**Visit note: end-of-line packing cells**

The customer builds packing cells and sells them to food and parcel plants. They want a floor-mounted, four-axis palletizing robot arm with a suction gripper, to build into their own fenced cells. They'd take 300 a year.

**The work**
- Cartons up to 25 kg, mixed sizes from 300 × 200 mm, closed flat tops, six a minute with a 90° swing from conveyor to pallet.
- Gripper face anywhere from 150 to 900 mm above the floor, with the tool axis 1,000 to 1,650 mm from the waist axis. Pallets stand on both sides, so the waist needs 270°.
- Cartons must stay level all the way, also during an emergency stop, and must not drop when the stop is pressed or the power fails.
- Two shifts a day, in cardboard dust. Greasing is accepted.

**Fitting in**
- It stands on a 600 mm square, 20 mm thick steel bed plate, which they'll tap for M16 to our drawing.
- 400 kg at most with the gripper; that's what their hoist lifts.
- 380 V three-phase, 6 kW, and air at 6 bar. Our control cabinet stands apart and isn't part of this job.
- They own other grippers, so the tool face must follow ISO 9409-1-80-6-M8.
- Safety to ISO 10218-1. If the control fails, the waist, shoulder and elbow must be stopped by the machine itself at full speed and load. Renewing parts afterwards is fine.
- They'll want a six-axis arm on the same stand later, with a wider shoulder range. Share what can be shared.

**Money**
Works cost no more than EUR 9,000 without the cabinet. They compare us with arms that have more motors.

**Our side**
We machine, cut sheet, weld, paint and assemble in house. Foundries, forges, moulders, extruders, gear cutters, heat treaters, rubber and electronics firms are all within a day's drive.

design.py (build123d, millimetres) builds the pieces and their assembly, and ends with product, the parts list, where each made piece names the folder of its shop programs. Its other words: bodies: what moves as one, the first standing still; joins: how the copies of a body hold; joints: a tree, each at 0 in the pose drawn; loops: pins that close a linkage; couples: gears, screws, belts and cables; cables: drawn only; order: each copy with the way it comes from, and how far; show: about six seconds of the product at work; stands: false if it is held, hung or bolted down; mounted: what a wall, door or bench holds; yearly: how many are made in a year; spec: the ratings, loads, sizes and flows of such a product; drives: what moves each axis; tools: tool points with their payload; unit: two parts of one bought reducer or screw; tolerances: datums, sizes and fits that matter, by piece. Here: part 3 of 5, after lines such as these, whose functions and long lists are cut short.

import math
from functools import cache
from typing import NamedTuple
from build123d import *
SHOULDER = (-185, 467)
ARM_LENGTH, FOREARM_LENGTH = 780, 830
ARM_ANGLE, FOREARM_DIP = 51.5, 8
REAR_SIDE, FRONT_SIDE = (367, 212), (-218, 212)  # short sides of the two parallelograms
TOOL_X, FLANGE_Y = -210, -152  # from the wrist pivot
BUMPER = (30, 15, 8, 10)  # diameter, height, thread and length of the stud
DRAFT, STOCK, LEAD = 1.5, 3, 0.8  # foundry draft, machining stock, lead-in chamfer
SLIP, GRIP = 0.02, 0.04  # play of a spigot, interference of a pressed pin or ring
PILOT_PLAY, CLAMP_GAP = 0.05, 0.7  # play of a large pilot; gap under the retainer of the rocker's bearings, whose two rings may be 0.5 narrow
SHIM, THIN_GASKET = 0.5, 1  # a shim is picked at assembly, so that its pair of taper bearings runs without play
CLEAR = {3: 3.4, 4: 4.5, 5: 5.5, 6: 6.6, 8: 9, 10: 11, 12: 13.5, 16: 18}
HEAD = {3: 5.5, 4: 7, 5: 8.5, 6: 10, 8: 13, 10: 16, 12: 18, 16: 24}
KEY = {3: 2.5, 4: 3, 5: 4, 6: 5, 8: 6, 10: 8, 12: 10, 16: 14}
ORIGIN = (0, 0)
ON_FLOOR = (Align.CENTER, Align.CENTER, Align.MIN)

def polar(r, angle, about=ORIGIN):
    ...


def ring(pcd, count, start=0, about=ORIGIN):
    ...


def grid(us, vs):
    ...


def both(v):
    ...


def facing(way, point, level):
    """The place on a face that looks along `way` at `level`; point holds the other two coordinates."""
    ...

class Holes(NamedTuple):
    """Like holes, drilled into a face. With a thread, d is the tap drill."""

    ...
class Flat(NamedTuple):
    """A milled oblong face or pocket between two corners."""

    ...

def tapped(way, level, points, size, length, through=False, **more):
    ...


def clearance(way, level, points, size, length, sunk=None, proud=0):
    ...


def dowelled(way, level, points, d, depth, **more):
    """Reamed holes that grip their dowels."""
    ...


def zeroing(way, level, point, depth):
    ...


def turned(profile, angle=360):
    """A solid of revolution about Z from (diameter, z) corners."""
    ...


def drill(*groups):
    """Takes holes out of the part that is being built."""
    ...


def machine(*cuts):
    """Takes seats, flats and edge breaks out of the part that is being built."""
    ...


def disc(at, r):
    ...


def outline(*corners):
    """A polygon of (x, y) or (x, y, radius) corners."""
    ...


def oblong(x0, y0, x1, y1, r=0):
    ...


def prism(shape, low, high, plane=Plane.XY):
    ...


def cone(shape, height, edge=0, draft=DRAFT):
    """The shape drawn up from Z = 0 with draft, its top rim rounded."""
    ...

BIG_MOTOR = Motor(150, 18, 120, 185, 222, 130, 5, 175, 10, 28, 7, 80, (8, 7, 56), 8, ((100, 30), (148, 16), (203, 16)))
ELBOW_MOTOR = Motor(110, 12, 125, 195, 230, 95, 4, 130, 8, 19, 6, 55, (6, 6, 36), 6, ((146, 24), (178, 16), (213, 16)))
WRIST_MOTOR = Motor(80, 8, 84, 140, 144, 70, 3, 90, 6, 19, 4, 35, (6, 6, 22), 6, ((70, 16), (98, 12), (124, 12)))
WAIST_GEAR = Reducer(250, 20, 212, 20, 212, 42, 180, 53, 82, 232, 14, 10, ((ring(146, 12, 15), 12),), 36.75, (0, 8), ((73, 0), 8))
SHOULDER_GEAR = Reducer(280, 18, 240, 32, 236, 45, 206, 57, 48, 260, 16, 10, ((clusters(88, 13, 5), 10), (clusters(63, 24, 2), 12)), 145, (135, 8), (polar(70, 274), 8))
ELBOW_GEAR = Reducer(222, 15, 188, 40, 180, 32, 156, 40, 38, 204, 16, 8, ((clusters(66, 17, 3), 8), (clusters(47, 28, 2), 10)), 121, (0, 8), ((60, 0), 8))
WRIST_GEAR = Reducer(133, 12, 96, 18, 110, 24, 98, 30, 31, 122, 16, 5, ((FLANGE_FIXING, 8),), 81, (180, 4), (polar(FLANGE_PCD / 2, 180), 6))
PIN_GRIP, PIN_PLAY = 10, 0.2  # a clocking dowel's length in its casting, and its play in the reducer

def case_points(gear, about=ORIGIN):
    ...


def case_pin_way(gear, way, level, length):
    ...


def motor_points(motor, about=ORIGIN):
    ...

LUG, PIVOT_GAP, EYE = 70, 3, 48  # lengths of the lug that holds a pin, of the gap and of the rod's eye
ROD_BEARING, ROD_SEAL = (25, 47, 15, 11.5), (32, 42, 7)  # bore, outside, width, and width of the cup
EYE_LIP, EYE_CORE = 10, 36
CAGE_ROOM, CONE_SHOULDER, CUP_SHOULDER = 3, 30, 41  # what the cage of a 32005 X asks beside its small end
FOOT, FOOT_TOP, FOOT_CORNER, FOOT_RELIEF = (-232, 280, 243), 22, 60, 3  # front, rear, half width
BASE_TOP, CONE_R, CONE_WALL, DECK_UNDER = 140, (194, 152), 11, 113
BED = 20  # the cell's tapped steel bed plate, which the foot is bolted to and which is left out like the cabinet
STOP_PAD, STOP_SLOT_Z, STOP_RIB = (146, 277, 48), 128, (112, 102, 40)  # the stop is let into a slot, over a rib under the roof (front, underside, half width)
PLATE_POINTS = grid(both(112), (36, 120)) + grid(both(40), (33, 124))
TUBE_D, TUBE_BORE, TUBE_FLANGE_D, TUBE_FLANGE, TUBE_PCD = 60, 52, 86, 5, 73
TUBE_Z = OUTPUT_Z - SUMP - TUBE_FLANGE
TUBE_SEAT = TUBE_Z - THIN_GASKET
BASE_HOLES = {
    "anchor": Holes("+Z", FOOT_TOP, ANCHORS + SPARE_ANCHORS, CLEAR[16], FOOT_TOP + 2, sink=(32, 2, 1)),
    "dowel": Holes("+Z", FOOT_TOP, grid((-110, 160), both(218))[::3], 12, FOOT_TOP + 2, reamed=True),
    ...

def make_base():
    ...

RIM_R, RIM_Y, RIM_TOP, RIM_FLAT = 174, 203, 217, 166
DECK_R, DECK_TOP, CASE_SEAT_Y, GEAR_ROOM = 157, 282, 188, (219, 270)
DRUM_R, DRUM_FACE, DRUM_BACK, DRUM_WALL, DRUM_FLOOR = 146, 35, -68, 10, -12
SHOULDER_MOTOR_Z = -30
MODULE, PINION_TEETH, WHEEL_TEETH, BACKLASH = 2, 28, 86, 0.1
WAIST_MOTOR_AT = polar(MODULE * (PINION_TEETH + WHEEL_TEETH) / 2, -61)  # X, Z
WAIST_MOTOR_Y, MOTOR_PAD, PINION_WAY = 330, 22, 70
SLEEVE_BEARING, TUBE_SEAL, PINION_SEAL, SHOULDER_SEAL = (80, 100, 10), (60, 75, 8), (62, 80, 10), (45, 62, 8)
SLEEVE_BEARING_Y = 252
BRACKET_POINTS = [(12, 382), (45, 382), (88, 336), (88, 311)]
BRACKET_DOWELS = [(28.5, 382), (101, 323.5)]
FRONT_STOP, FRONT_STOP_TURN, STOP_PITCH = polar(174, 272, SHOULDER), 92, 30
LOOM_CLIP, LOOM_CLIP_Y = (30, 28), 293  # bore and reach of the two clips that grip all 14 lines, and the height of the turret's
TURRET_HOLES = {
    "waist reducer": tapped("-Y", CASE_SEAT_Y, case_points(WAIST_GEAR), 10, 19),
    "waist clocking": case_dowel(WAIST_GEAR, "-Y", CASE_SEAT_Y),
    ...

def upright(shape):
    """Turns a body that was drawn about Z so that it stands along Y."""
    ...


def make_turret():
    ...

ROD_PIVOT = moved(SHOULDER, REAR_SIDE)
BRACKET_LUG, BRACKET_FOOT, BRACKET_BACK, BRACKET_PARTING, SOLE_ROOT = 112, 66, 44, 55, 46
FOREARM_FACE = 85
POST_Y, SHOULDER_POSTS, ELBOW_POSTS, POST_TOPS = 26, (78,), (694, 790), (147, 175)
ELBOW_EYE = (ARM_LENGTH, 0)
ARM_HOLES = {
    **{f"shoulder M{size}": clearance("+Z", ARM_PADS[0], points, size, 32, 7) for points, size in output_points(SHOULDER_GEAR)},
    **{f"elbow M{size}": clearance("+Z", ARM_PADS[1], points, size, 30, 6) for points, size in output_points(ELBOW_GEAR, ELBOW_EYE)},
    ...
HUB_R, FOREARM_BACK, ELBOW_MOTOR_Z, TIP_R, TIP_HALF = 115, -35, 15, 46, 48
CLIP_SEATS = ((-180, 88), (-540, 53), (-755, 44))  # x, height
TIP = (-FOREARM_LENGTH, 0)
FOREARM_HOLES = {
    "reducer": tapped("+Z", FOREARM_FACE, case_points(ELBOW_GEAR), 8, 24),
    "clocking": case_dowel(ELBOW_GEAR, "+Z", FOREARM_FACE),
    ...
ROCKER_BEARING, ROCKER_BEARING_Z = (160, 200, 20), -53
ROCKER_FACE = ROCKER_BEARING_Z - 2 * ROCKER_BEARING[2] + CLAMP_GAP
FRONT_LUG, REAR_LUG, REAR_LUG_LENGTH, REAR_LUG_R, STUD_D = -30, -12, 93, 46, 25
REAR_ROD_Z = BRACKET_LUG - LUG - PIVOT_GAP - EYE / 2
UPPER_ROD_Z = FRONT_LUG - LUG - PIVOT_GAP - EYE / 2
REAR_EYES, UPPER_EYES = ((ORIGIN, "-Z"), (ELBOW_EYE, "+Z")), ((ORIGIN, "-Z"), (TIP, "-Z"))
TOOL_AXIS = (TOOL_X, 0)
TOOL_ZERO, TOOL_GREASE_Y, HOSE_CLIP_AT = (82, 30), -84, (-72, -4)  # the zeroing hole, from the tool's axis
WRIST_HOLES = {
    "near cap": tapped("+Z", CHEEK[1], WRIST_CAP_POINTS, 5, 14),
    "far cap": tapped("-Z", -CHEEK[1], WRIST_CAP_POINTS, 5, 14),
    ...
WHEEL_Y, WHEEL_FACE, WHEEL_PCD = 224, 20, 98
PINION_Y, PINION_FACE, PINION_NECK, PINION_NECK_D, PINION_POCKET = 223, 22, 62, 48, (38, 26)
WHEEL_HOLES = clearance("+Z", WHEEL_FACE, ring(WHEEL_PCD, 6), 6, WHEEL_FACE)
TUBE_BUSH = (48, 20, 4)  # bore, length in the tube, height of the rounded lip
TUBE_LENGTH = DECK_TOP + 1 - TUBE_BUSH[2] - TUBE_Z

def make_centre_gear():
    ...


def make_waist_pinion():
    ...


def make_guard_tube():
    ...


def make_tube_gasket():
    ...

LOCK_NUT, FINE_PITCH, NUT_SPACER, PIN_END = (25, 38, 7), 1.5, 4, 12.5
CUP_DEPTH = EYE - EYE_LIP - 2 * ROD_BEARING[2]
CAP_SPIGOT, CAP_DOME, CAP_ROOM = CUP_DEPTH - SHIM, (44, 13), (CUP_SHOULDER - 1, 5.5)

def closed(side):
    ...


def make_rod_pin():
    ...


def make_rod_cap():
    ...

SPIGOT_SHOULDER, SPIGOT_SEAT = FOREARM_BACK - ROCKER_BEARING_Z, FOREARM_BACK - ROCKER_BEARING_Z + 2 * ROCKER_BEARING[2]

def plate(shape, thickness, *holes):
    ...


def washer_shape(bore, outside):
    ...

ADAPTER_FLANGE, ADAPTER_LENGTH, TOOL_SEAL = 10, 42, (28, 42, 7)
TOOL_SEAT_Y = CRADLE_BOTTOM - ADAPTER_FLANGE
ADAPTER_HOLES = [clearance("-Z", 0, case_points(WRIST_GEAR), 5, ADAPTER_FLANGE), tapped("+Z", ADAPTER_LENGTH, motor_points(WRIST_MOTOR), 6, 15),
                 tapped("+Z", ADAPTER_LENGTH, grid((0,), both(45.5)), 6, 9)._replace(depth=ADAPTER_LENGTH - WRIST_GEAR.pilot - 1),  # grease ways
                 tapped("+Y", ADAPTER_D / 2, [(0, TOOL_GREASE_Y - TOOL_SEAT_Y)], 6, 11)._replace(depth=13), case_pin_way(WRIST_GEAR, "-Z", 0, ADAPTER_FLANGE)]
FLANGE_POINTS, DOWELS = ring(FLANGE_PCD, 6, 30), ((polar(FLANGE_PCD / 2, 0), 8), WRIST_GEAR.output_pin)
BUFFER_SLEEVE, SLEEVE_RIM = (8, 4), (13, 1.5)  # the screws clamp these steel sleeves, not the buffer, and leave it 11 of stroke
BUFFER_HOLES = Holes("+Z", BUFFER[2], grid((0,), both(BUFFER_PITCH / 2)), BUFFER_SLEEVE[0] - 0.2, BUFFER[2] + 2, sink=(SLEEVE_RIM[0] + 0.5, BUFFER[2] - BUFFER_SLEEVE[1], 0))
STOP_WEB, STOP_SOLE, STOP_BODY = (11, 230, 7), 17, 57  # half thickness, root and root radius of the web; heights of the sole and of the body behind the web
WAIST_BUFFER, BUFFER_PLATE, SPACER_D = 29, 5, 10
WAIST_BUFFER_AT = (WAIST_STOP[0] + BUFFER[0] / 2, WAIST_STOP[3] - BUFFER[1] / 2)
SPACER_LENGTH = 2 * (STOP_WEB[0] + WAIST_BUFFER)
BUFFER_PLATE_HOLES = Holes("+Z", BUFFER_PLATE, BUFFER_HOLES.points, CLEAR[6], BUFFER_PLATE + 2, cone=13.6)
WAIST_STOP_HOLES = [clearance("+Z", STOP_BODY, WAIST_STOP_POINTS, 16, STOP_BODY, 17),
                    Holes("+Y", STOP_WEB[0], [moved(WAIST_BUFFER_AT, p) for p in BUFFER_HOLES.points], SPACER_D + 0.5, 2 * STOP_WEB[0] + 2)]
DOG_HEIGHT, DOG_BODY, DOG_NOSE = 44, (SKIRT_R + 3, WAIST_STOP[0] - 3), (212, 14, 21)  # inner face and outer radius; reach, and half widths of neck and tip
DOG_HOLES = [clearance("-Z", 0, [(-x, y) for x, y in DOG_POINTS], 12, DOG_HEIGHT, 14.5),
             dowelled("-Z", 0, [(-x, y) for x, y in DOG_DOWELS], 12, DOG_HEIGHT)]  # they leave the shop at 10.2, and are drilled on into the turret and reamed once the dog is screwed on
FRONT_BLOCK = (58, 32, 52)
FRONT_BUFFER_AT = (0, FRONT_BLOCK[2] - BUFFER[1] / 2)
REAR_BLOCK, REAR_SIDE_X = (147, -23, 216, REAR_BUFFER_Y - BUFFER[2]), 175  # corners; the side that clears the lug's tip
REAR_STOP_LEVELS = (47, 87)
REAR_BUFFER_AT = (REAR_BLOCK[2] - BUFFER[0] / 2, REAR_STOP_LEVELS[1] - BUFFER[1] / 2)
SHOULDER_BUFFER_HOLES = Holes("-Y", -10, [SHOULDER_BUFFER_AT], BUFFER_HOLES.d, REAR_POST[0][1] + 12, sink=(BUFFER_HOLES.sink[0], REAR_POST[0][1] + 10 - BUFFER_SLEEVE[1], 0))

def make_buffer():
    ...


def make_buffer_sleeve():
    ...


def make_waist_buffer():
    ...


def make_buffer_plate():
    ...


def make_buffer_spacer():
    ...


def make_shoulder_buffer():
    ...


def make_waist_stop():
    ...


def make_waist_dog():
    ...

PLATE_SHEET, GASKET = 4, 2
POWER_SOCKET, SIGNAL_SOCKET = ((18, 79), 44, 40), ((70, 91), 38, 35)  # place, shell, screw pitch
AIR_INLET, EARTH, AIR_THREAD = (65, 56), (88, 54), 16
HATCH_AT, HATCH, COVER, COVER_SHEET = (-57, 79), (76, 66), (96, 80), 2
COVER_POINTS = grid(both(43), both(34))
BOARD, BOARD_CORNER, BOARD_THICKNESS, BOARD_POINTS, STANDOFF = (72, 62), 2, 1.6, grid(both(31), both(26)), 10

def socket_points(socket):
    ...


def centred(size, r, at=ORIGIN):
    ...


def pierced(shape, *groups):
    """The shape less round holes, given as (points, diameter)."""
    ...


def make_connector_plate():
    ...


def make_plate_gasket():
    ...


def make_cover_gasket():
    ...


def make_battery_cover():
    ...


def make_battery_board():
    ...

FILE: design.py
# ---------------------------------------------------------------- harness plates and cable guard
HARNESS_D, BRANCH_D, HARNESS_PLATE, SADDLE_X = 34, 26, 6, 26
SADDLE_HOLES = tapped("+Z", HARNESS_PLATE, grid((SADDLE_X,), both(POST_Y)), 6, HARNESS_PLATE, True)
SHEET, GUARD_BEND, GUARD_RADIUS = 3, -10, 3
GUARD_FOOT, GUARD_FIN = (62, 366, 398), (62, 322)  # end, lower and upper edge; reach and lower edge


def shoulder_plate_shape():
    return pierced(oblong(12, -35, 88, 35, 5), (grid(SHOULDER_POSTS, both(POST_Y)), CLEAR[6]))


def make_shoulder_harness_plate():
    return plate(shoulder_plate_shape(), HARNESS_PLATE, SADDLE_HOLES)


def elbow_plate_shape():
    return pierced(oblong(685, -35, 802, 35, 8), (grid(ELBOW_POSTS, both(POST_Y)), CLEAR[6]))


def make_elbow_harness_plate():
    return plate(elbow_plate_shape(), HARNESS_PLATE)


GUARD_HOLES = ((BRACKET_POINTS[:2], CLEAR[10]), (BRACKET_DOWELS[:1], CLEAR[8]))  # the third lets reamer and dowel through
GUARD_TIES, GUARD_TIE_D = grid((GUARD_FIN[1] + 10,), (34, 50)), 6
GUARD_FIN_CORNERS = [(GUARD_FOOT[2], GUARD_FIN[0], 8), (GUARD_FIN[1], GUARD_FIN[0], 6), (GUARD_FIN[1], 24, 6), (GUARD_FOOT[1], 24, 6)]


def make_cable_guard():
    end, low, high = GUARD_FOOT
    outer = GUARD_RADIUS + SHEET
    with BuildPart() as guard:
        extrude(pierced(outline((GUARD_BEND + outer, low), (end, low, 5), (end, high, 5), (GUARD_BEND + outer, high)), *GUARD_HOLES), SHEET, dir=(0, 0, 1))
        corner = washer_shape(2 * GUARD_RADIUS, 2 * outer) & oblong(-outer, -outer, 0, 0)
        add(prism(Pos(GUARD_BEND + outer, outer) * corner, -high, -low, Plane.XZ))
        fin = outline((low, outer), (high, outer), *GUARD_FIN_CORNERS)
        add(prism(pierced(fin, (GUARD_TIES, GUARD_TIE_D)), GUARD_BEND, GUARD_BEND + SHEET, Plane.YZ))
    return guard.part


# ---------------------------------------------------------------- gripper (Z up, Y along it)
ADAPTER_PLATE = (144, 300, 15)
BODY, END_CAP, VALVE_PLATE, FOAM = (176, 446, 42), 16, 5, 20  # body and valve plate end flush within 0.1, for one gasket seals on both
BODY_POINTS = grid(both(56), (-135, -105, 105, 135))
EJECTOR_AT, EXHAUST_BORE, PORT_THREAD, PORT_PLUG = grid(both(17), (25,)), 17, 16, 8  # X, Z
EJECTOR_SEATS, EJECTOR_RINGS, EJECTOR_CORD = ((21, 58), (19, 85)), ((18, 12), (16, 70)), 2  # reamed steps (diameter, depth), and the O-ring in each (bore, depth)
END_POINTS, GALLERY_POINTS = grid(both(80), (8, 34)), grid(both(38), (36,)) + grid(both(42), (10,))
LAND_X, SUCTION_Y, EXHAUST_Y, SWITCH_AT = 70, 178, -190, (-42, 200)
VALVE_POINTS = grid(both(LAND_X), (-200, -100, 0, 100, 200))
CELLS, CELL = grid((-56, 0, 56), [30 * (k - 6.5) for k in range(14)]), (51, 25, 4)
CHECK_VALVE = (6, 8, 1)  # seat, flange and its height. Its ball shuts a cell that the carton leaves open, to 0.4 l/min
VALVE_UNDER = -THIN_GASKET - VALVE_PLATE
G_EIGHTH = (9.73, 0.907)  # G1/8
GRIPPER_PLATE_HOLES = [clearance("-Z", 0, FLANGE_POINTS, 8, ADAPTER_PLATE[2], 8.5), clearance("+Z", ADAPTER_PLATE[2], BODY_POINTS, 6, ADAPTER_PLATE[2], 6.5),
                       *[dowelled("+Z", ADAPTER_PLATE[2], [at], d, ADAPTER_PLATE[2]) for at, d in DOWELS],
                       zeroing("+Z", ADAPTER_PLATE[2], (-TOOL_ZERO[1], -TOOL_ZERO[0]), ADAPTER_PLATE[2] + 2)]  # with the wrist's, at tool 90
BODY_HOLES = [
    tapped("+Z", BODY[2], BODY_POINTS, 6, 12),
    tapped("-Z", 0, VALVE_POINTS, 4, 10),
    *[tapped(way, out * BODY[1] / 2, END_POINTS, 5, 16) for way, out in (("+Y", 1), ("-Y", -1))],
    tapped("+Y", BODY[1] / 2, GALLERY_POINTS, 4, 11),
    Holes("-Z", 9, [(x, SUCTION_Y) for x, _ in EJECTOR_AT], 9, 12),  # the second O-ring is smaller than the first step, and passes this hole untouched
    *[Holes("+Y", BODY[1] / 2, EJECTOR_AT, d, depth, reamed=True, cone=lead_in) for (d, depth), lead_in in zip(EJECTOR_SEATS, (EJECTOR_SEATS[0][0] + 2 * LEAD, 0))],
    Holes("+Z", BODY[2], [(x, EXHAUST_Y) for x, _ in EJECTOR_AT], 10, 14),
    tapped("+Z", BODY[2], [SWITCH_AT], 5, 4, True),
]
VALVE_HOLES = [Holes("-Z", 0, VALVE_POINTS, CLEAR[4], VALVE_PLATE + 2, cone=9.2), Holes("-Z", 0, CELLS, CHECK_VALVE[0], VALVE_PLATE + 2, reamed=True)]
CAP_SCREW_HOLES = clearance("+Z", END_CAP, END_POINTS, 5, END_CAP, 4)
GALLERY = Flat("-Z", 7, (EJECTOR_AT[0][0], EJECTOR_AT[0][1] - 4), (EJECTOR_AT[1][0], EJECTOR_AT[1][1] + 4), 7, 3.5)
AIR_CAP_HOLES = [CAP_SCREW_HOLES, clearance("+Z", END_CAP, GALLERY_POINTS, 4, END_CAP, 4.5),  # these four press the gasket round the gallery
                 Holes("+Z", END_CAP, EJECTOR_AT, PORT_THREAD - FINE_PITCH, END_CAP + 5, PORT_THREAD, END_CAP + 3, pitch=FINE_PITCH),
                 Holes("+Y", BODY[2], [(0, END_CAP / 2)], 8.8, 18, G_EIGHTH[0], 8, pitch=G_EIGHTH[1])]


def gripper_plate_shape():
    return centred(ADAPTER_PLATE[:2], 10)


def make_gripper_adapter():
    return plate(gripper_plate_shape(), ADAPTER_PLATE[2], *GRIPPER_PLATE_HOLES)


def body_section():
    """The extrusion: open below, with two ejector bores, screw webs, and a T-slot in each side."""
    half, height = BODY[0] / 2, BODY[2]
    side = [(LAND_X - 6, 0), (half, 0, 2), (half, 17), (half - 3, 17), (half - 3, 14), (half - 9, 14), (half - 9, 28), (half - 3, 28), (half - 3, 25), (half, 25), (half, height, 4)]
    inside = [(LAND_X - 6, 22, 2), (50, 22, 3), (50, height - 4, 2), (43, height - 4, 2), (43, 31, 3), (33, 31, 2), (33, 15, 2), (47, 15, 4), (47, 5, 4), (36, 5, 2), (32, 9, 3)]
    mirror_of = lambda corners: [(-c[0], *c[1:]) for c in corners]
    return pierced(outline(*side, *reversed(mirror_of(side)), *mirror_of(inside), *reversed(inside)), (EJECTOR_AT, EXHAUST_BORE), (grid(both(69), (30,)), 13))


def make_gripper_body():
    with BuildPart() as body:
        add(prism(body_section(), -BODY[1] / 2, BODY[1] / 2, Plane.XZ))
        drill(*BODY_HOLES)
    return body.part


def end_cap_shape():
    return outline((-BODY[0] / 2, VALVE_UNDER, 1), (BODY[0] / 2, VALVE_UNDER, 1), (BODY[0] / 2, BODY[2], 4), (-BODY[0] / 2, BODY[2], 4))


def make_blind_cap():
    return plate(end_cap_shape(), END_CAP, CAP_SCREW_HOLES)


def make_air_cap():
    with BuildPart() as cap:
        extrude(end_cap_shape(), END_CAP, dir=(0, 0, 1))
        machine(GALLERY)
        drill(*AIR_CAP_HOLES)
    return cap.part


def end_gasket_shape():
    return pierced(end_cap_shape(), (END_POINTS, CLEAR[5]), (GALLERY_POINTS, CLEAR[4]), (EJECTOR_AT, PORT_THREAD))


def make_end_gasket():
    return plate(end_gasket_shape(), THIN_GASKET)


def valve_plate_shape():
    return centred(BODY[:2], 1)


def make_valve_plate():
    return plate(valve_plate_shape(), VALVE_PLATE, *VALVE_HOLES)


def valve_gasket_shape():
    return pierced(valve_plate_shape() - centred((2 * (LAND_X - 6), BODY[1] - 14), 3), (VALVE_POINTS, CLEAR[4]))


def make_valve_plate_gasket():
    return plate(valve_gasket_shape(), THIN_GASKET)


def foam_shape():
    with BuildSketch() as foam:
        add(centred((BODY[0], BODY[1] + 2 * (END_CAP + THIN_GASKET)), 3))
        with Locations(CELLS):
            RectangleRounded(*CELL, mode=Mode.SUBTRACT)
    return foam.sketch


def make_foam_pad():
    return plate(foam_shape(), FOAM)


# ---------------------------------------------------------------- bought: motors (Z from the face toward the encoder, sockets toward +X)
def encoder_r(motor):
    return motor.frame * 0.27


def socket_reach(motor, height):
    return motor.frame / 2 + 12 if height < motor.brake else encoder_r(motor) + 22


def along_x(shape, height):
    return Pos(0, 0, height) * Rot(0, 90, 0) * shape


def rotor_side(motor, play=0.0):
    """Diameters of shaft, rotor, brake disc and encoder disc, from the face inward."""
    hub, drum = motor.shaft + 7, motor.frame * 0.54
    steps = [(hub, motor.flange + 6), (drum, motor.stack - 8), (hub, motor.stack + 12), (drum, motor.stack + 20), (hub / 2, motor.length - 18), (motor.frame * 0.35, motor.length - 15)]
    side, z = [], -motor.shoulder
    for k, (d, end) in enumerate(steps):
        gap = play * (12 if k % 2 else 1)
        end += play * (12 if k % 2 else -12)
        side += [(d + 2 * gap, z), (d + 2 * gap, end)]
        z = end
    return side

@cache
def make_motor(motor):
    half, r, head, cap = motor.frame / 2, motor.pcd / 2, HEAD[motor.screw], motor.length - motor.brake
    with BuildSketch() as body:
        RectangleRounded(motor.frame - 2, motor.frame - 2, 6)
        with PolarLocations(r + 6, 4, 45):
            RectangleRounded(head + 18, head + 14, head / 2 + 2, mode=Mode.SUBTRACT)
    with BuildSketch() as finned:
        Circle(half - 2)
        for middle in (90, 180, 270):
            with PolarLocations(half - 2, 11, middle - 25, 55):
                Rectangle(6, 3, mode=Mode.SUBTRACT)
    with BuildPart() as case:
        add(prism(centred((motor.frame, motor.frame), 6), 0, motor.flange))
        add(prism(body.sketch, motor.flange, motor.stack - 1))
        add([Rot(0, 0, turn) * prism(oblong(half - 3, -0.44 * half, half, 0.44 * half), motor.flange + 4, motor.stack - 6) for turn in (90, 180, 270)], mode=Mode.SUBTRACT)  # panels between the stator's ribs
        add(prism(disc(ORIGIN, half - 4), motor.flange, motor.stack + 1))
        add(prism(finned.sketch if motor is BIG_MOTOR else body.sketch, motor.stack + 1, motor.brake))
        add(Pos(0, 0, motor.brake) * cone(disc(ORIGIN, encoder_r(motor)), cap, 3, 2))
        if motor is not WRIST_MOTOR:
            add(Pos(0, 0, motor.brake) * cone(oblong(0, -15, encoder_r(motor) + 9, 15, 4), cap - 2, 2, 2))  # the cap's neck, which carries the encoder's socket
        for p in ring(2 * encoder_r(motor) + 9, 4, 45):  # the cap's ears and screws
            add([prism(disc(p, 6), motor.brake, motor.brake + cap / 4), Pos(*p, motor.brake + cap / 4) * make_cap_screw(3, 6)])
        if motor is ELBOW_MOTOR:
            add([Pos(*p, motor.brake) * make_cap_screw(4, 6) for p in ring(motor.frame - 6, 4, 70)])  # the end cover's screws
        add(prism(disc(ORIGIN, r + head / 2 + (5 if motor is BIG_MOTOR else 0.5)), -1, motor.length), mode=Mode.INTERSECT)
        add(prism(disc(ORIGIN, (motor.pilot - PILOT_PLAY) / 2), -motor.spigot, 0))
        for height, thread in motor.sockets:
            reach = socket_reach(motor, height)
            add(along_x(prism(centred((thread + 4, thread + 4), 3), 10, reach - 10) + prism(disc(ORIGIN, thread / 2), 10, reach), height))
        add(turned(closed(rotor_side(motor, 0.05))), mode=Mode.SUBTRACT)
        drill(clearance("+Z", motor.flange, motor_points(motor), motor.screw, motor.flange))
    return case.part


def key_place(motor):
    """The floor of the keyway in the shaft."""
    return Pos(motor.shaft / 2 - motor.key[1] * 4 / 7, 0, -(motor.reach + motor.shoulder) / 2) * Plane.YZ.location


@cache
def make_key(motor):
    return prism(oblong(-motor.key[0] / 2, -motor.key[2] / 2, motor.key[0] / 2, motor.key[2] / 2, motor.key[0] / 2 - 0.1), 0, motor.key[1])


@cache
def make_rotor(motor):
    with BuildPart() as rotor:
        add(turned(closed([(motor.shaft - 2, -motor.reach), (motor.shaft, 1 - motor.reach), (motor.shaft, -motor.shoulder), *rotor_side(motor)])))
        add(key_place(motor) * make_key(motor), mode=Mode.SUBTRACT)
        drill(tapped("-Z", -motor.reach, [ORIGIN], motor.end_screw, 20))
    return rotor.part


@cache
def make_angled_plug(thread):
    """A circular plug whose cable leaves along +Y."""
    r = thread / 2 + 3
    with BuildPart() as plug:
        add(turned([(thread, -8), (2 * r + 2, -8), (2 * r + 2, 4), (2 * r - 2, 4), (2 * r - 2, 2 * r + 2), (2 * r - 8, 2 * r + 6), (0, 2 * r + 6), (0, 0), (thread, 0)]))
        add(Pos(0, 0, r + 4) * upright(turned([(0, 0), (2 * r - 5, 0), (2 * r - 5, r + 8), (2 * r - 1, r + 8), (2 * r - 1, r + 18), (2 * r - 8, r + 22), (0, r + 22)])))
    return plug.part


@cache
def make_straight_plug(thread):
    d, end = thread + 6, thread + 14
    return turned([(thread, -8), (d + 2, -8), (d + 2, 4), (d - 3, 4), (d - 3, end - 14), (d - 1, end - 14), (d - 1, end - 4), (d - 8, end), (0, end), (0, 0), (thread, 0)])


# ---------------------------------------------------------------- bought: reducers; their discs, cranks and pins stay undrawn
O_RING = 3


def carrier_side(gear, play=0.0):
    """The carrier, with the ridge of its two main bearings."""
    d, rear = min(gear.output_d, gear.pilot_d) - 16 + 2 * play, -gear.pilot + (0 if play else 1)
    return [(d, rear), (d, -11 - play), (d + 8, -7 - play), (d + 8, -3 + play), (d, 1 + play), (d, 4 - play), (gear.output_d + 2 * play, 4 - play)]


def case_ring_size(gear):
    return gear.pilot_d - 5  # squeezes the cord by a sixth


def face_ring_size(gear):
    return gear.bore + 14 if gear is not WAIST_GEAR else TUBE_FLANGE_D + 14


def make_reducer_case(gear):
    groove, pilot = case_ring_size(gear), gear.pilot_d - PILOT_PLAY
    with BuildPart() as case:
        add(turned([*carrier_side(gear, 0.05), (gear.output_d + 0.1, gear.nose), (gear.nose_d - 2, gear.nose), (gear.nose_d, gear.nose - 1), (gear.nose_d, gear.flange), (gear.flange_d - 2, gear.flange), (gear.flange_d, gear.flange - 1),
                    (gear.flange_d, 0), (pilot, 0), (pilot, -12), (groove, -12), (groove, -16), (pilot, -16), (pilot, 1 - gear.pilot), (gear.pilot_d - 2, -gear.pilot)]))
        drill(clearance("-Z", 0, case_points(gear), gear.screw, gear.flange), case_pin_way(gear, "-Z", 0, gear.flange))
    return case.part


def output_holes(gear):
    return [tapped("+Z", gear.output, points, size, min(2.4 * size, gear.output - 13)) for points, size in gear.output_screws]


def make_reducer_output(gear):
    groove, top = face_ring_size(gear), gear.output
    with BuildPart() as output:
        add(turned([*carrier_side(gear), (gear.output_d, top - 9), (gear.output_d - PILOT_PLAY, top - 9), (gear.output_d - PILOT_PLAY, top - 1), (gear.output_d - 2, top), (groove + 8, top), (groove + 8, top - 0.8 * O_RING), (groove, top - 0.8 * O_RING), (groove, top),
                    *([(TUBE_D + 4, top), (TUBE_D + 4, 30), (gear.bore - 1.9, 30)] if gear is WAIST_GEAR else [(gear.bore, top)]), (gear.bore - 1.9 * (gear is WAIST_GEAR), 1 - gear.pilot)]))
        drill(*output_holes(gear), Holes("+Z", top, [gear.output_pin[0]], gear.output_pin[1] + PIN_PLAY, PIN_GRIP + 2))
    return output.part


SLEEVE_FLANGE = 14
SLEEVE_HOLES = tapped("+Z", 0, WHEEL_HOLES.points, 6, SLEEVE_FLANGE, True)


def make_input_sleeve():
    """The waist reducer's input, about the face that carries the centre gear."""
    d, low, top = SLEEVE_BEARING[0], CASE_SEAT_Y - 29 - WHEEL_Y, SLEEVE_BEARING_Y + SLEEVE_BEARING[2] - WHEEL_Y
    with BuildPart() as sleeve:
        add(turned([(TUBE_D + 6, low), (d, low), (d, -SLEEVE_FLANGE), (114, -SLEEVE_FLANGE), (114, 0), (d, 0), (d, top - 1), (d - 2, top), (TUBE_D + 6, top)]))
        drill(SLEEVE_HOLES)
    return sleeve.part


INPUT_WEB = 14
# A seal washer under each motor shaft's end screw keeps grease out of the keyway, which leads past the lip seal.
# These screws are set with thread lock, and the waist pinion's end washer is bedded in flange sealant.
SEAL_WASHER, LARGE_SEAL_WASHER, SMALL_SEAL_WASHER = 1, (8.7, 14), (6.7, 11)  # thickness; bore and outside for M8 and M6


@cache
def make_input_gear(motor, d):
    """A reducer's input gear, in its motor's coordinates."""
    start, end = -motor.shoulder, -motor.reach
    with BuildPart() as gear:
        add(turned([(motor.shaft, start), (d, start), (d, end), (d - 8, end - 3), (d - 8, end - INPUT_WEB), (CLEAR[motor.end_screw], end - INPUT_WEB), (CLEAR[motor.end_screw], end - 1), (motor.shaft, end - 1)]))
        add(prism(oblong(0, -motor.key[0] / 2, motor.shaft / 2 + motor.key[1] * 3 / 7 + 0.2, motor.key[0] / 2), end, start), mode=Mode.SUBTRACT)
    return gear.part


# ---------------------------------------------------------------- bought: bearings, seals, fasteners
@cache
def make_ball_ring(size, outer):
    bore, outside, width = size
    mean, way = (bore + outside) / 2, 1 if outer else -1
    edge, split = (outside, mean + 0.05) if outer else (bore, mean - 0.05)
    face = mean + way * (outside - bore) / 6
    race = [(face, 0), (face, 1), (split, 1), (split, width * 0.3), (split + 3, width / 2), (split, width * 0.7), (split, width - 1), (face, width - 1), (face, width)]
    return turned([(edge, width), (edge, 0), *race])


@cache
def make_taper_ring(size, cup):
    """Cone or cup of a taper roller bearing; the cup's back is at Z = 0."""
    bore, outside, width, cup_width = size
    small, large = bore + 0.55 * (outside - bore), outside - 5
    if cup:
        mouth = small + (large - small) * (cup_width - 1) / (width - 2)
        return turned([(outside, 0), (outside, cup_width), (mouth + 0.05, cup_width), (small + 0.05, 1), (small + 0.05, 0)])
    return turned([(bore, 0), (bore + 6, 0), (bore + 6, 1), (small, 1), (large, width - 1), (large - 5, width - 1), (large - 5, width), (bore, width)])


@cache
def make_lip_seal(size):
    bore, outside, width = size
    return turned([(outside, 0), (outside, width), (outside - 3, width), (outside - 3, 1.5), (bore + 4, 1.5), (bore + 3, width - 1), (bore, width - 2), (bore + 1.5, 0)])


@cache
def make_o_ring(bore, cord=O_RING):
    with BuildPart() as o_ring:
        Torus((bore + cord) / 2, cord / 2)
    return o_ring.part


def hexagon(across_flats, low, high):
    return prism(outline(*ring(across_flats / math.cos(math.pi / 6), 6)), low, high)


def shank(size, length, top=0):
    return [(0, -length), (size * 0.8, -length), (size, size * 0.1 - length), (size, top)]


@cache
def make_cap_screw(size, length):
    with BuildPart() as screw:
        add(turned([*shank(size, length), (HEAD[size], 0), (HEAD[size], 0.9 * size), (0.9 * HEAD[size], size), (0, size)]))
        add(hexagon(KEY[size], 0.45 * size, size), mode=Mode.SUBTRACT)
    return screw.part


@cache
def make_button_screw(size, length):
    with BuildPart() as screw:
        add(turned([*shank(size, length), (1.9 * size, 0), (1.9 * size, 0.08 * size), (1.72 * size, 0.22 * size), (0.76 * size, 0.55 * size), (0, 0.55 * size)]))
        add(hexagon(0.6 * size, 0.15 * size, size), mode=Mode.SUBTRACT)
    return screw.part


@cache
def make_countersunk_screw(size, length):
    with BuildPart() as screw:
        add(turned([*shank(size, length, -0.62 * size), (2.24 * size, 0), (0, 0)]))
        add(hexagon(0.6 * size, -0.44 * size, 0), mode=Mode.SUBTRACT)
    return screw.part


def make_tube(bore, outside, length):
    return turned([(bore, 0), (outside, 0), (outside, length), (bore, length)])


def make_nut(size, across_flats, height):
    with BuildPart() as nut:
        add(hexagon(across_flats, 0, height))
        add(turned([(size, 0), (across_flats, 0), (1.2 * across_flats, 0.08 * across_flats), (1.2 * across_flats, height - 0.08 * across_flats), (across_flats, height), (size, height)]), mode=Mode.INTERSECT)
    return nut.part


def make_lock_nut():
    bore, outside, height = LOCK_NUT
    with BuildPart() as nut:
        add(turned([(bore, 0), (outside - 6, 0), (outside, 2), (outside, height), (bore, height)]))
        with PolarLocations(outside / 2, 4):
            Box(4, 5, height, align=ON_FLOOR, mode=Mode.SUBTRACT)
    return nut.part


@cache
def make_dowel(d, length):
    return turned([(0, 0), (0.8 * d, 0), (d, 0.1 * d), (d, length - 0.1 * d), (0.8 * d, length), (0, length)])


def make_screw_plug(size, length):
    with BuildPart() as plug:
        add(turned([*shank(size, length), (0, 0)]))
        add(hexagon(size / 2, -0.6 * length, 0), mode=Mode.SUBTRACT)
    return plug.part


def make_bumper():
    d, height, stud, length = BUMPER
    return turned([*shank(stud, length), (d, 0), (d, height - 3), (d - 3, height), (0, height)])


def make_tube_bush():
    bore, length, lip = TUBE_BUSH
    with BuildPart() as bush:
        add(turned([(bore, -length), (TUBE_BORE - 1, -length), (TUBE_BORE, 1 - length), (TUBE_BORE, 0), (TUBE_D - 2, 0), (TUBE_D - 2, lip), (bore, lip)]))
        fillet(bush.edges().group_by(Axis.Z)[-1].sort_by(SortBy.RADIUS)[0], lip)
    return bush.part


def make_grease_nipple():
    with BuildPart() as nipple:
        add(turned([(0, -5.5), (6, -5.5), (6, 3), (4.5, 4), (4.5, 5.5), (6.5, 7), (6.5, 8), (4, 10), (0, 10)]))
        add(hexagon(7, 0, 3))
    return nipple.part


# ---------------------------------------------------------------- bought: plugs, air parts, harness clamps
SOCKET_FLANGE, SOCKET_DEPTH, INSERT_DEPTH, FITTING_LENGTH, INLET_REACH, VALVE_LENGTH = 3, 20, 28, 22, 13, 52
INSERT_COLLAR, INSERT_KEY = 12, (3, 1.5)  # length of an insert's collar; width and height of the shell's key, on which it slides
SADDLE_FOOT, SADDLE_RISE, CLIP_REACH = 2, HARNESS_D / 2 + 2, 32
HOSE_CLIP = (14, 16)  # bore and reach, for hose and switch lead
ARCH_CLIP = (28, 24)  # bore and reach, for the eight leads that cross the elbow, which pack into 26
CLIP_WIDTH = {HOSE_CLIP[0]: 16, BRANCH_D: 18, LOOM_CLIP[0]: 16, ARCH_CLIP[0]: 26}
SENSOR_PLUG, VALVE_SOCKET, SWITCH_SOCKET = 8, Pos(0, 20, -VALVE_LENGTH) * Rot(180, 0, 0), Pos(0, -25, 20) * Rot(90, 0, 0)  # M8


def insert_d(socket):
    return socket[1] - 6


def make_panel_socket(socket):
    _, d, pitch = socket
    with BuildPart() as shell:
        extrude(pierced(centred((pitch + 10, pitch + 10), 4), (socket_points((ORIGIN, d, pitch)), CLEAR[4]), ([ORIGIN], d - 4)), SOCKET_FLANGE, dir=(0, 0, 1))
        bore = insert_d(socket)
        add(turned([(bore + 2, -SOCKET_DEPTH), (d, -SOCKET_DEPTH), (d, 0), (d - 2, 0), (d - 2, 15), (bore, 15), (bore, 6), (bore - 4, 6), (bore - 4, 0), (bore, 0), (bore, 1 - INSERT_COLLAR), (bore + 2, 1 - INSERT_COLLAR)]))
        add(prism(insert_key(socket), 2 - INSERT_COLLAR, 0))
    return shell.part


def insert_key(socket, play=0.0):
    r, half = insert_d(socket) / 2, INSERT_KEY[0] / 2 + play
    return oblong(-half, r - INSERT_KEY[1] - play, half, r + 0.5)


def make_socket_ring(socket):
    """It turns on the insert's neck, and clamps the collar in the shell."""
    d = insert_d(socket)
    with BuildPart() as ring_nut:
        add(turned([(d - 3.8, -INSERT_COLLAR), (d + 1, -INSERT_COLLAR), (d + 2, -0.5 - INSERT_COLLAR), (d + 2, -1 - SOCKET_DEPTH), (d + 4, -1 - SOCKET_DEPTH), (d + 4, 1 - INSERT_DEPTH), (d - 3.8, 1 - INSERT_DEPTH)]))
        with Locations((0, 0, -INSERT_DEPTH)), PolarLocations(d / 2 + 3, 12):
            Cylinder(1.8, INSERT_DEPTH - SOCKET_DEPTH, align=ON_FLOOR, mode=Mode.SUBTRACT)
    return ring_nut.part


def make_socket_insert(socket):
    """It is crimped to the loom, passes the guard tube with its ring, and slides into the shell from behind without turning."""
    d = insert_d(socket) - 0.1
    with BuildPart() as insert:
        add(turned(closed([(d - 4, -INSERT_DEPTH), (d - 4, -INSERT_COLLAR), (d, -INSERT_COLLAR), (d, -0.5), (d - 1, 0), (d - 4, 0), (d - 4, 6)])))
        add(prism(insert_key(socket, 0.1), -INSERT_COLLAR, 0), mode=Mode.SUBTRACT)
        with Locations((0, 0, 6)), PolarLocations(d / 2 - 5, 12):
            Cylinder(1, 7, align=ON_FLOOR)
    return insert.part


def sensor_socket(place):
    return place * prism(disc(ORIGIN, SENSOR_PLUG / 2), -11, 0)


def make_air_inlet():
    with BuildPart() as inlet:
        add(hexagon(21, 0, 6))
        add(turned([(0, -INLET_REACH), (AIR_THREAD, -INLET_REACH), (AIR_THREAD, 14), (0, 14)]))
        add(turned([(0, -INLET_REACH), (G_EIGHTH[0], -INLET_REACH), (G_EIGHTH[0], -4), (7, -4), (7, 2), (10, 2), (10, 14), (0, 14)]), mode=Mode.SUBTRACT)
    return inlet.part


def make_solenoid_valve():
    with BuildPart() as valve:
        add(prism(centred((20, 20), 2), -VALVE_LENGTH, 0))
        add([prism(oblong(-10, 10, 10, 30, 2), -42, -16), sensor_socket(VALVE_SOCKET)])
        add(turned([(0, 0), (G_EIGHTH[0], 0), (G_EIGHTH[0], 7), (0, 7)]))
        add(turned([(0, 7), (6, 7), (6, 14 - VALVE_LENGTH), (10, 14 - VALVE_LENGTH), (10, -VALVE_LENGTH), (0, -VALVE_LENGTH)]), mode=Mode.SUBTRACT)
    return valve.part


def make_air_fitting():
    with BuildPart() as fitting:
        add(hexagon(15, 0, 9))
        add(turned([(0, -6), (G_EIGHTH[0], -6), (G_EIGHTH[0], 0), (15, 0), (15, FITTING_LENGTH), (0, FITTING_LENGTH)]))
        add(turned([(0, -6), (6, -6), (6, 6), (10, 6), (10, FITTING_LENGTH), (0, FITTING_LENGTH)]), mode=Mode.SUBTRACT)
    return fitting.part


def make_ejector():
    """A push-in cartridge about the body's end face. One O-ring parts supply from suction, the other suction from exhaust."""
    (wide, step), (narrow, end) = ((d - 0.1, -depth) for d, depth in EJECTOR_SEATS)
    suction, half = SUCTION_Y - BODY[1] / 2, 0.7 * EJECTOR_CORD
    first, second = ([(land, half - depth), (root, half - depth), (root, -half - depth), (land, -half - depth)] for land, (root, depth) in zip((wide, narrow), EJECTOR_RINGS))
    with BuildPart() as ejector:
        add(turned([(6, 0), (wide, 0), *first, (wide, suction + 10), (13, suction + 10), (13, step - 2), (narrow, step - 2), *second, (narrow, end + 0.5), (narrow - 1, end),
                    (12, end), (6, suction - 4), (6, suction + 8), (3, suction + 12), (6, suction + 18)]))
        with Locations((0, 0, suction)):
            Cylinder(2.5, 20, rotation=(0, 90, 0), mode=Mode.SUBTRACT)
    return ejector.part


def make_check_valve():
    """A push-in insert, which the vacuum draws onto its flange; the ball stays undrawn."""
    d, flange_d, flange = CHECK_VALVE
    return turned([(3, -flange), (flange_d, -flange), (flange_d, 0), (d + 2 * GRIP, 0), (d + 2 * GRIP, VALVE_PLATE - 1), (d - 0.6, VALVE_PLATE), (1.8, VALVE_PLATE), (1.8, VALVE_PLATE - 1), (3, VALVE_PLATE - 2)])


def make_vacuum_switch():
    with BuildPart() as switch:
        add([prism(centred((32, 30), 3), 6, 34), sensor_socket(SWITCH_SOCKET)])
        add(hexagon(12, 0, 6))
        add(make_tube(2, 5, 4).moved(Pos(0, 0, -4)))
    return switch.part


def make_saddle():
    """A rubber-sleeved saddle, open below, over the harness, which runs along X."""
    with BuildPart() as saddle:
        extrude(pierced(oblong(-8, -POST_Y - 8, 8, POST_Y + 8, 3), (grid((0,), both(POST_Y)), CLEAR[6])), SADDLE_FOOT, dir=(0, 0, 1))
        add(along_x(turned([(0, -26), (HARNESS_D + 4, -26), (HARNESS_D + 4, -3), (HARNESS_D + 5, -3), (HARNESS_D + 5, 3), (HARNESS_D + 4, 3), (HARNESS_D + 4, 26), (0, 26)]), SADDLE_RISE + 0.5))
        add(prism(centred((16, HARNESS_D + 4.4), 0), 0, SADDLE_RISE))
        add(along_x(prism(disc(ORIGIN, HARNESS_D / 2 + 0.3), -30, 30), SADDLE_RISE + 0.5), mode=Mode.SUBTRACT)
        add(prism(centred((60, HARNESS_D), 0), 0, SADDLE_RISE), mode=Mode.SUBTRACT)
    return saddle.part


def make_clip(d, reach=CLIP_REACH):
    """A rubber-sleeved P-clip beside its screw; the harness runs along X."""
    with BuildPart() as clip:
        extrude(pierced(oblong(-8, -reach, 8, 8, 3), ([ORIGIN], CLEAR[6])), SADDLE_FOOT, dir=(0, 0, 1))
        add(Pos(0, -reach) * along_x(make_tube(d + 0.6, d + 5, CLIP_WIDTH[d]).moved(Pos(0, 0, -CLIP_WIDTH[d] / 2)), d / 2 + 3))
    return clip.part


# ---------------------------------------------------------------- where the links lie
ELBOW = polar(ARM_LENGTH, ARM_ANGLE, SHOULDER)
WRIST_PIVOT = polar(FOREARM_LENGTH, 180 + FOREARM_DIP, ELBOW)
BASE = Pos(0, 0, BED)
SIDE = BASE * Plane.XZ.location
ARM = SIDE * Pos(SHOULDER) * Rot(0, 0, ARM_ANGLE)
ROCKER = SIDE * Pos(ELBOW)
FOREARM = ROCKER * Rot(0, 0, FOREARM_DIP)
WRIST = SIDE * Pos(WRIST_PIVOT)
REAR_ROD = SIDE * Pos(*ROD_PIVOT, REAR_ROD_Z) * Rot(0, 0, ARM_ANGLE)
UPPER_ROD = ROCKER * Pos(*FRONT_SIDE, UPPER_ROD_Z) * Rot(0, 0, FOREARM_DIP)
TOOL = WRIST * facing("+Y", TOOL_AXIS, FLANGE_Y)
FLIP = Rot(180, 0, 0)


def up(z):
    return Pos(0, 0, z)


def within(frame, places):
    return [frame * place for place in places]


def on(frame, points, z):
    return [frame * Pos(*p, z) for p in points]


# drives, in the order waist, shoulder, elbow, tool
MOTORS = (BIG_MOTOR, BIG_MOTOR, ELBOW_MOTOR, WRIST_MOTOR)
GEARS = (WAIST_GEAR, SHOULDER_GEAR, ELBOW_GEAR, WRIST_GEAR)
WRIST_ADAPTER = WRIST * facing("+Y", TOOL_AXIS, TOOL_SEAT_Y)
MOTOR_AT = (SIDE * facing("+Y", WAIST_MOTOR_AT, WAIST_MOTOR_Y), SIDE * facing("-Z", SHOULDER, SHOULDER_MOTOR_Z) * Rot(0, 0, 90), FOREARM * facing("-Z", ORIGIN, ELBOW_MOTOR_Z) * Rot(0, 0, 180), WRIST_ADAPTER * up(ADAPTER_LENGTH))
MESH = math.degrees(math.atan2(-WAIST_MOTOR_AT[1], WAIST_MOTOR_AT[0]))
ROTOR_AT = (MOTOR_AT[0] * Rot(0, 0, MESH + 180 + 180 / PINION_TEETH), *MOTOR_AT[1:])
CASE_AT = (SIDE * facing("-Y", ORIGIN, CASE_SEAT_Y), SIDE * Pos(*SHOULDER, DRUM_FACE), FOREARM * up(FOREARM_FACE), WRIST * facing("-Y", TOOL_AXIS, TOOL_SEAT_Y))
OUTPUT_AT = (CASE_AT[0], ARM * up(DRUM_FACE), ARM * Pos(*ELBOW_EYE, FOREARM_FACE), CASE_AT[3])
WHEEL = BASE * up(WHEEL_Y) * Rot(0, 0, MESH)
PINION = ROTOR_AT[0] * up(PINION_Y - WAIST_MOTOR_Y)
END_WASHER = (CLEAR[8], 36, 4)
SHAFT_ENDS = [PINION * up(PINION_POCKET[1] - END_WASHER[2]) * FLIP, *[rotor * up(-motor.reach - INPUT_WEB) * FLIP for rotor, motor in zip(ROTOR_AT[1:], MOTORS[1:])]]  # where the seal washers lie


def plug_at(axis, k):
    height = MOTORS[axis].sockets[k][0]
    return MOTOR_AT[axis] * Pos(socket_reach(MOTORS[axis], height), 0, height) * Plane.YZ.location * Rot(0, 0, 90)


def motor_screws(axis):
    return on(MOTOR_AT[axis], motor_points(MOTORS[axis]), MOTORS[axis].flange)


def case_screws(axis, lift=0):
    return on(CASE_AT[axis], case_points(GEARS[axis]), GEARS[axis].flange + lift)


def input_screw(axis):
    return SHAFT_ENDS[axis] * up(SEAL_WASHER)


def face_ring(axis):
    return OUTPUT_AT[axis] * up(GEARS[axis].output - 0.4 * O_RING)


# rod pivots, in the order bracket, rocker rear, rocker front, wrist
EYES = [rod * facing(way, at, EYE / 2 if way == "+Z" else -EYE / 2) for rod, eyes in ((REAR_ROD, REAR_EYES), (UPPER_ROD, UPPER_EYES)) for at, way in eyes]
PINS = [SIDE * facing("-Z", ROD_PIVOT, BRACKET_LUG), ROCKER * facing("-Z", FRONT_SIDE, FRONT_LUG), WRIST * facing("-Z", FRONT_SIDE, FRONT_LUG)]
STUD = ROCKER * Pos(*REAR_SIDE, REAR_LUG)
ROD_BEARINGS = [eye * place for eye in EYES for place in (up(EYE_LIP - EYE), up(-CUP_DEPTH) * FLIP)]  # the nut clamps the cones; the cups lie between the eye's lip and the shim
ROD_SEALS = [eye * up(ROD_SEAL[2] - EYE) * FLIP for eye in EYES]  # lips outward: they keep dust out, and let spent grease go when the eye is greased
TIP_SIDES = [FOREARM * Pos(TIP) * turn for turn in (Rot(), FLIP)]
SPIGOT = FOREARM * facing("-Z", ORIGIN, FOREARM_BACK)
ROCKER_BEARINGS = [SPIGOT * up(SPIGOT_SHOULDER + k * ROCKER_BEARING[2]) for k in range(2)]
OUTER_RING = ROCKER * facing("-Z", ORIGIN, ROCKER_FACE - CLAMP_GAP)

BASE_DECK, BASE_EARTH, BASE_CLIP = BASE * up(BASE_TOP), *[BASE * BASE_HOLES[name].places()[0] for name in ("earth", "clip")]
TURRET_CLIP = SIDE * TURRET_HOLES["clip"].places()[0] * Rot(0, 0, -90)
WAIST_STOP_AT, REAR_STOP_AT, FRONT_STOP_AT = BASE * up(STOP_SLOT_Z), SIDE * Pos(*SHOULDER, DRUM_FACE), SIDE * Pos(*FRONT_STOP, DRUM_FACE) * Rot(0, 0, FRONT_STOP_TURN)
WAIST_BUFFERS = [WAIST_STOP_AT * facing(way, WAIST_BUFFER_AT, out * STOP_WEB[0]) for way, out in (("+Y", 1), ("-Y", -1))]
BUFFER_PLATES = [p * up(WAIST_BUFFER) for p in WAIST_BUFFERS]
BUFFERS = [REAR_STOP_AT * facing("+Y", REAR_BUFFER_AT, REAR_BLOCK[3]), FRONT_STOP_AT * facing("+Y", FRONT_BUFFER_AT, FRONT_BLOCK[1] / 2)]
SHOULDER_BUFFER_SEAT = REAR_STOP_AT * up(REAR_STOP_LEVELS[0])
BUFFER_SLEEVES = [*[at * p for at in BUFFERS for p in BUFFER_HOLES.places()], *within(SHOULDER_BUFFER_SEAT, SHOULDER_BUFFER_HOLES.places())]
BUMPERS = [frame * holes.places()[0] for frame, holes in ((ARM, ARM_HOLES["bumper -Y"]), (ARM, ARM_HOLES["bumper +Y"]), (FOREARM, FOREARM_HOLES["bumper"]))]
DOG = BASE * up(RIM_Y - DOG_HEIGHT) * Rot(0, 0, 180)
PANEL_FACE = BASE * facing("+X", ORIGIN, FOOT[1] + GASKET + PLATE_SHEET)
PLATE_EARTH, EARTH_WASHER = PANEL_FACE * Pos(*EARTH, -PLATE_SHEET) * FLIP, (5.3, 10, 0.6)
COVER_FACE = PANEL_FACE * Pos(*HATCH_AT, THIN_GASKET + COVER_SHEET)
BOARD_AT = COVER_FACE * Rot(0, 180, 0) * up(STANDOFF)
SADDLES = [ARM * Pos(x, 0, top + HARNESS_PLATE) for x, top in zip((SADDLE_X, ELBOW_POSTS[1]), POST_TOPS)]
CLIPS = [FOREARM * facing("+Y", (x, 0), y) * Rot(0, 0, turn) for (x, y), turn in zip(CLIP_SEATS, (180, 0, 0))]  # the first holds the arch on the rocker's side
WRIST_CLIP = WRIST * WRIST_HOLES["clip"].places()[0] * Rot(0, 0, 225)
VALVE = PANEL_FACE * Pos(*AIR_INLET, -INLET_REACH) * Rot(0, 0, 90)
GRIPPER_PLATE = TOOL * up(-ADAPTER_PLATE[2])
GRIPPER = GRIPPER_PLATE * up(-BODY[2])
ENDS = [GRIPPER * Rot(0, 0, turn) * Plane.XZ.offset(BODY[1] / 2).location for turn in (0, 180)]
END_CAPS = [end * up(THIN_GASKET) for end in ENDS]
FITTING = END_CAPS[1] * facing("+Y", (0, END_CAP / 2), BODY[2])
SWITCH = GRIPPER * Pos(*SWITCH_AT, BODY[2])
EJECTORS = on(ENDS[1], EJECTOR_AT, 0)
NIPPLES = [*[eye * up(CAP_DOME[1]) for eye in EYES], *within(SIDE, TURRET_HOLES["shoulder grease"].places()[1:] + TURRET_HOLES["waist grease"].places()[:1])]
GREASE_PLUGS = [SIDE * TURRET_HOLES["shoulder grease"].places()[0], *[FOREARM * FOREARM_HOLES[name].places(-1)[0] for name in ("fill", "drain")],
                *within(WRIST_ADAPTER, ADAPTER_HOLES[2].places() + ADAPTER_HOLES[3].places(-0.5)), SIDE * TURRET_HOLES["waist grease"].places()[1]]
# The waist's case and output, the shoulder's case and output, and the elbow's output
CLOCKING = [frame * holes.places(-PIN_GRIP)[0] for frame, holes in (
    (SIDE, TURRET_HOLES["waist clocking"]), (BASE, BASE_HOLES["clocking"]), (SIDE, TURRET_HOLES["shoulder clocking"]), (ARM, ARM_HOLES["shoulder clocking"]), (ARM, ARM_HOLES["elbow clocking"]))]

if __name__ == "__main__":
    cap, button, sunk = make_cap_screw, make_button_screw, make_countersunk_screw
    buffer, rod_pin, rod_cap, end_gasket = make_buffer(), make_rod_pin(), make_rod_cap(), make_end_gasket()
    nipple, lock_nut, ejector, saddle, check_valve = make_grease_nipple(), make_lock_nut(), make_ejector(), make_saddle(), make_check_valve()
    standoff, rod_shim, buffer_sleeve, grease_plug = make_tube(3, 4.2, STANDOFF), make_tube(CUP_SHOULDER, ROD_BEARING[1], SHIM), make_buffer_sleeve(), make_screw_plug(6, 6)
    earth_washer, nut_spacer, bumper, port_plug = make_tube(*EARTH_WASHER), make_tube(ROD_BEARING[0] + 0.1, CONE_SHOULDER, NUT_SPACER), make_bumper(), make_screw_plug(PORT_THREAD, PORT_PLUG)
    assembly = Compound(children=[
        BASE * make_base(),  # Base-1
        *[BASE * p * cap(16, 40) for p in BASE_HOLES["anchor"].places()[:4]],  # Anchor bolt
        BASE * BASE_HOLES["drain"].places(-1)[0] * make_screw_plug(12, 8),  # Drain plug-1
        BASE * up(TUBE_SEAT) * make_tube_gasket(),  # Tube gasket-1
        BASE * up(TUBE_Z) * make_guard_tube(),  # Guard tube-1
        *[BASE * p * sunk(4, 12) for p in BASE_HOLES["tube"].places(THIN_GASKET + TUBE_FLANGE)],  # Tube screw
        BASE * up(TUBE_Z + TUBE_LENGTH) * make_tube_bush(),  # Tube bush-1
        BASE_CLIP * make_clip(*LOOM_CLIP),  # Base clip-1

        TURRET_CLIP * make_clip(*LOOM_CLIP),  # Turret clip-1
        *[p * make_dowel(8, 2 * PIN_GRIP) for p in CLOCKING],  # Reducer dowel
        WAIST_STOP_AT * make_waist_stop(),  # Waist stop-1
        *[p * cap(16, 65) for p in within(WAIST_STOP_AT, WAIST_STOP_HOLES[0].places())],  # Waist stop screw
        *[p * bumper for p in BUMPERS],  # Bumper
        *[p * buffer for p in BUFFERS],  # Buffer
        SHOULDER_BUFFER_SEAT * make_shoulder_buffer(),  # Shoulder buffer-1
        *[p * buffer_sleeve for p in BUFFER_SLEEVES],  # Buffer sleeve
        *[p * up(SLEEVE_RIM[1]) * button(6, 12) for p in BUFFER_SLEEVES],  # Buffer screw
        *[p * make_waist_buffer() for p in WAIST_BUFFERS],  # Waist buffer
        *[p * make_buffer_plate() for p in BUFFER_PLATES],  # Buffer plate
        *[p * make_buffer_spacer() for p in on(BUFFER_PLATES[0], BUFFER_HOLES.points, -SPACER_LENGTH)],  # Buffer spacer
        *[at * p * sunk(6, 16) for at in BUFFER_PLATES for p in BUFFER_PLATE_HOLES.places()],  # Buffer plate screw with thread lock
        PANEL_FACE * up(-PLATE_SHEET - GASKET) * make_plate_gasket(),  # Plate gasket-1
        PANEL_FACE * up(-PLATE_SHEET) * make_connector_plate(),  # Connector plate-1
        *[p * button(5, 16) for p in on(PANEL_FACE, PLATE_POINTS, 0)],  # Plate screw
        PANEL_FACE * Pos(POWER_SOCKET[0]) * make_panel_socket(POWER_SOCKET),  # Power socket-1
        PANEL_FACE * Pos(SIGNAL_SOCKET[0]) * make_panel_socket(SIGNAL_SOCKET),  # Signal socket-1
        PANEL_FACE * Pos(POWER_SOCKET[0]) * make_socket_insert(POWER_SOCKET),  # Power insert-1
        PANEL_FACE * Pos(SIGNAL_SOCKET[0]) * make_socket_insert(SIGNAL_SOCKET),  # Signal insert-1
        PANEL_FACE * Pos(POWER_SOCKET[0]) * make_socket_ring(POWER_SOCKET),  # Power socket ring-1
        PANEL_FACE * Pos(SIGNAL_SOCKET[0]) * make_socket_ring(SIGNAL_SOCKET),  # Signal socket ring-1
        *[p * button(4, 8) for p in on(PANEL_FACE, socket_points(POWER_SOCKET) + socket_points(SIGNAL_SOCKET), SOCKET_FLANGE)],  # Socket screw
        PANEL_FACE * Pos(EARTH) * button(5, 12),  # Earth bolt-1
        *[p * earth_washer for p in (PLATE_EARTH, BASE_EARTH)],  # Earth toothed washer
        PLATE_EARTH * up(EARTH_WASHER[2]) * make_nut(5, 8, 4.7),  # Earth nut-1
        BASE_EARTH * up(EARTH_WASHER[2]) * button(5, 8),  # Earth screw-1
        PANEL_FACE * Pos(AIR_INLET) * make_air_inlet(),  # Air inlet-1
        PANEL_FACE * Pos(*AIR_INLET, -PLATE_SHEET) * FLIP * make_nut(AIR_THREAD, 24, 8),  # Inlet nut-1
        VALVE * make_solenoid_valve(),  # Solenoid valve-1
        *[p * make_straight_plug(SENSOR_PLUG) for p in (VALVE * VALVE_SOCKET, SWITCH * SWITCH_SOCKET)],  # Sensor plug
        PANEL_FACE * Pos(HATCH_AT) * make_cover_gasket(),  # Cover gasket-1
        COVER_FACE * up(-COVER_SHEET) * make_battery_cover(),  # Battery cover-1
        *[p * button(4, 8) for p in on(COVER_FACE, COVER_POINTS, 0)],  # Cover screw
        *[p * standoff for p in on(BOARD_AT, BOARD_POINTS, -STANDOFF)],  # Standoff
        BOARD_AT * make_battery_board(),  # Battery board-1
        *[p * button(3, 6) for p in on(BOARD_AT, BOARD_POINTS, BOARD_THICKNESS)],  # Board screw

        SIDE * make_turret(),  # Turret-1
        CASE_AT[0] * make_reducer_case(WAIST_GEAR),  # Waist reducer case-1
        OUTPUT_AT[0] * make_reducer_output(WAIST_GEAR),  # Waist reducer output-1
        WHEEL * make_input_sleeve(),  # Waist reducer input-1
        CASE_AT[0] * up(-14) * make_o_ring(case_ring_size(WAIST_GEAR)),  # Waist case ring-1
        face_ring(0) * make_o_ring(face_ring_size(WAIST_GEAR)),  # Waist face ring-1
        *[p * cap(10, 35) for p in case_screws(0)],  # Waist case screw
        *[BASE * p * cap(12, 40) for p in BASE_HOLES["reducer"].places()],  # Waist output screw
        WHEEL * make_centre_gear(),  # Centre gear-1
        *[p * cap(6, 30) for p in within(WHEEL, WHEEL_HOLES.places())],  # Centre gear screw
        BASE * up(SLEEVE_BEARING_Y) * make_ball_ring(SLEEVE_BEARING, False),  # Sleeve bearing inner-1
        BASE * up(SLEEVE_BEARING_Y) * make_ball_ring(SLEEVE_BEARING, True),  # Sleeve bearing outer-1
        BASE * up(SLEEVE_BEARING_Y + 21) * FLIP * make_lip_seal(TUBE_SEAL),  # Tube seal-1
        MOTOR_AT[0] * up(PINION_SEAL[2] - 20) * FLIP * make_lip_seal(PINION_SEAL),  # Pinion seal-1
        MOTOR_AT[0] * make_motor(BIG_MOTOR),  # Waist motor-1
        ROTOR_AT[0] * make_rotor(BIG_MOTOR),  # Waist motor rotor-1
        *[ROTOR_AT[k] * key_place(BIG_MOTOR) * make_key(BIG_MOTOR) for k in (0, 1)],  # Large key
        PINION * make_waist_pinion(),  # Waist pinion-1
        PINION * up(PINION_POCKET[1]) * FLIP * make_tube(*END_WASHER),  # Pinion washer-1
        *[p * make_tube(*LARGE_SEAL_WASHER, SEAL_WASHER) for p in SHAFT_ENDS[:2]],  # Large seal washer
        input_screw(0) * cap(8, 20),  # Pinion screw with thread lock-1
        *[p * cap(10, 35) for p in motor_screws(0) + motor_screws(1)],  # Large motor screw
        DOG * make_waist_dog(),  # Waist dog-1
        *[p * cap(12, 45) for p in within(DOG, DOG_HOLES[0].places())],  # Dog screw
        *[SIDE * p * make_dowel(12, 36) for p in TURRET_HOLES["dog dowels"].places(-16)],  # Dog dowel

        CASE_AT[1] * make_reducer_case(SHOULDER_GEAR),  # Shoulder reducer case-1
        OUTPUT_AT[1] * make_reducer_output(SHOULDER_GEAR),  # Shoulder reducer output-1
        ROTOR_AT[1] * make_input_gear(BIG_MOTOR, SHOULDER_SEAL[0]),  # Shoulder reducer input-1
        CASE_AT[1] * up(-14) * make_o_ring(case_ring_size(SHOULDER_GEAR)),  # Shoulder case ring-1
        face_ring(1) * make_o_ring(face_ring_size(SHOULDER_GEAR)),  # Shoulder face ring-1
        *[p * cap(10, 40) for p in case_screws(1)],  # Shoulder case screw
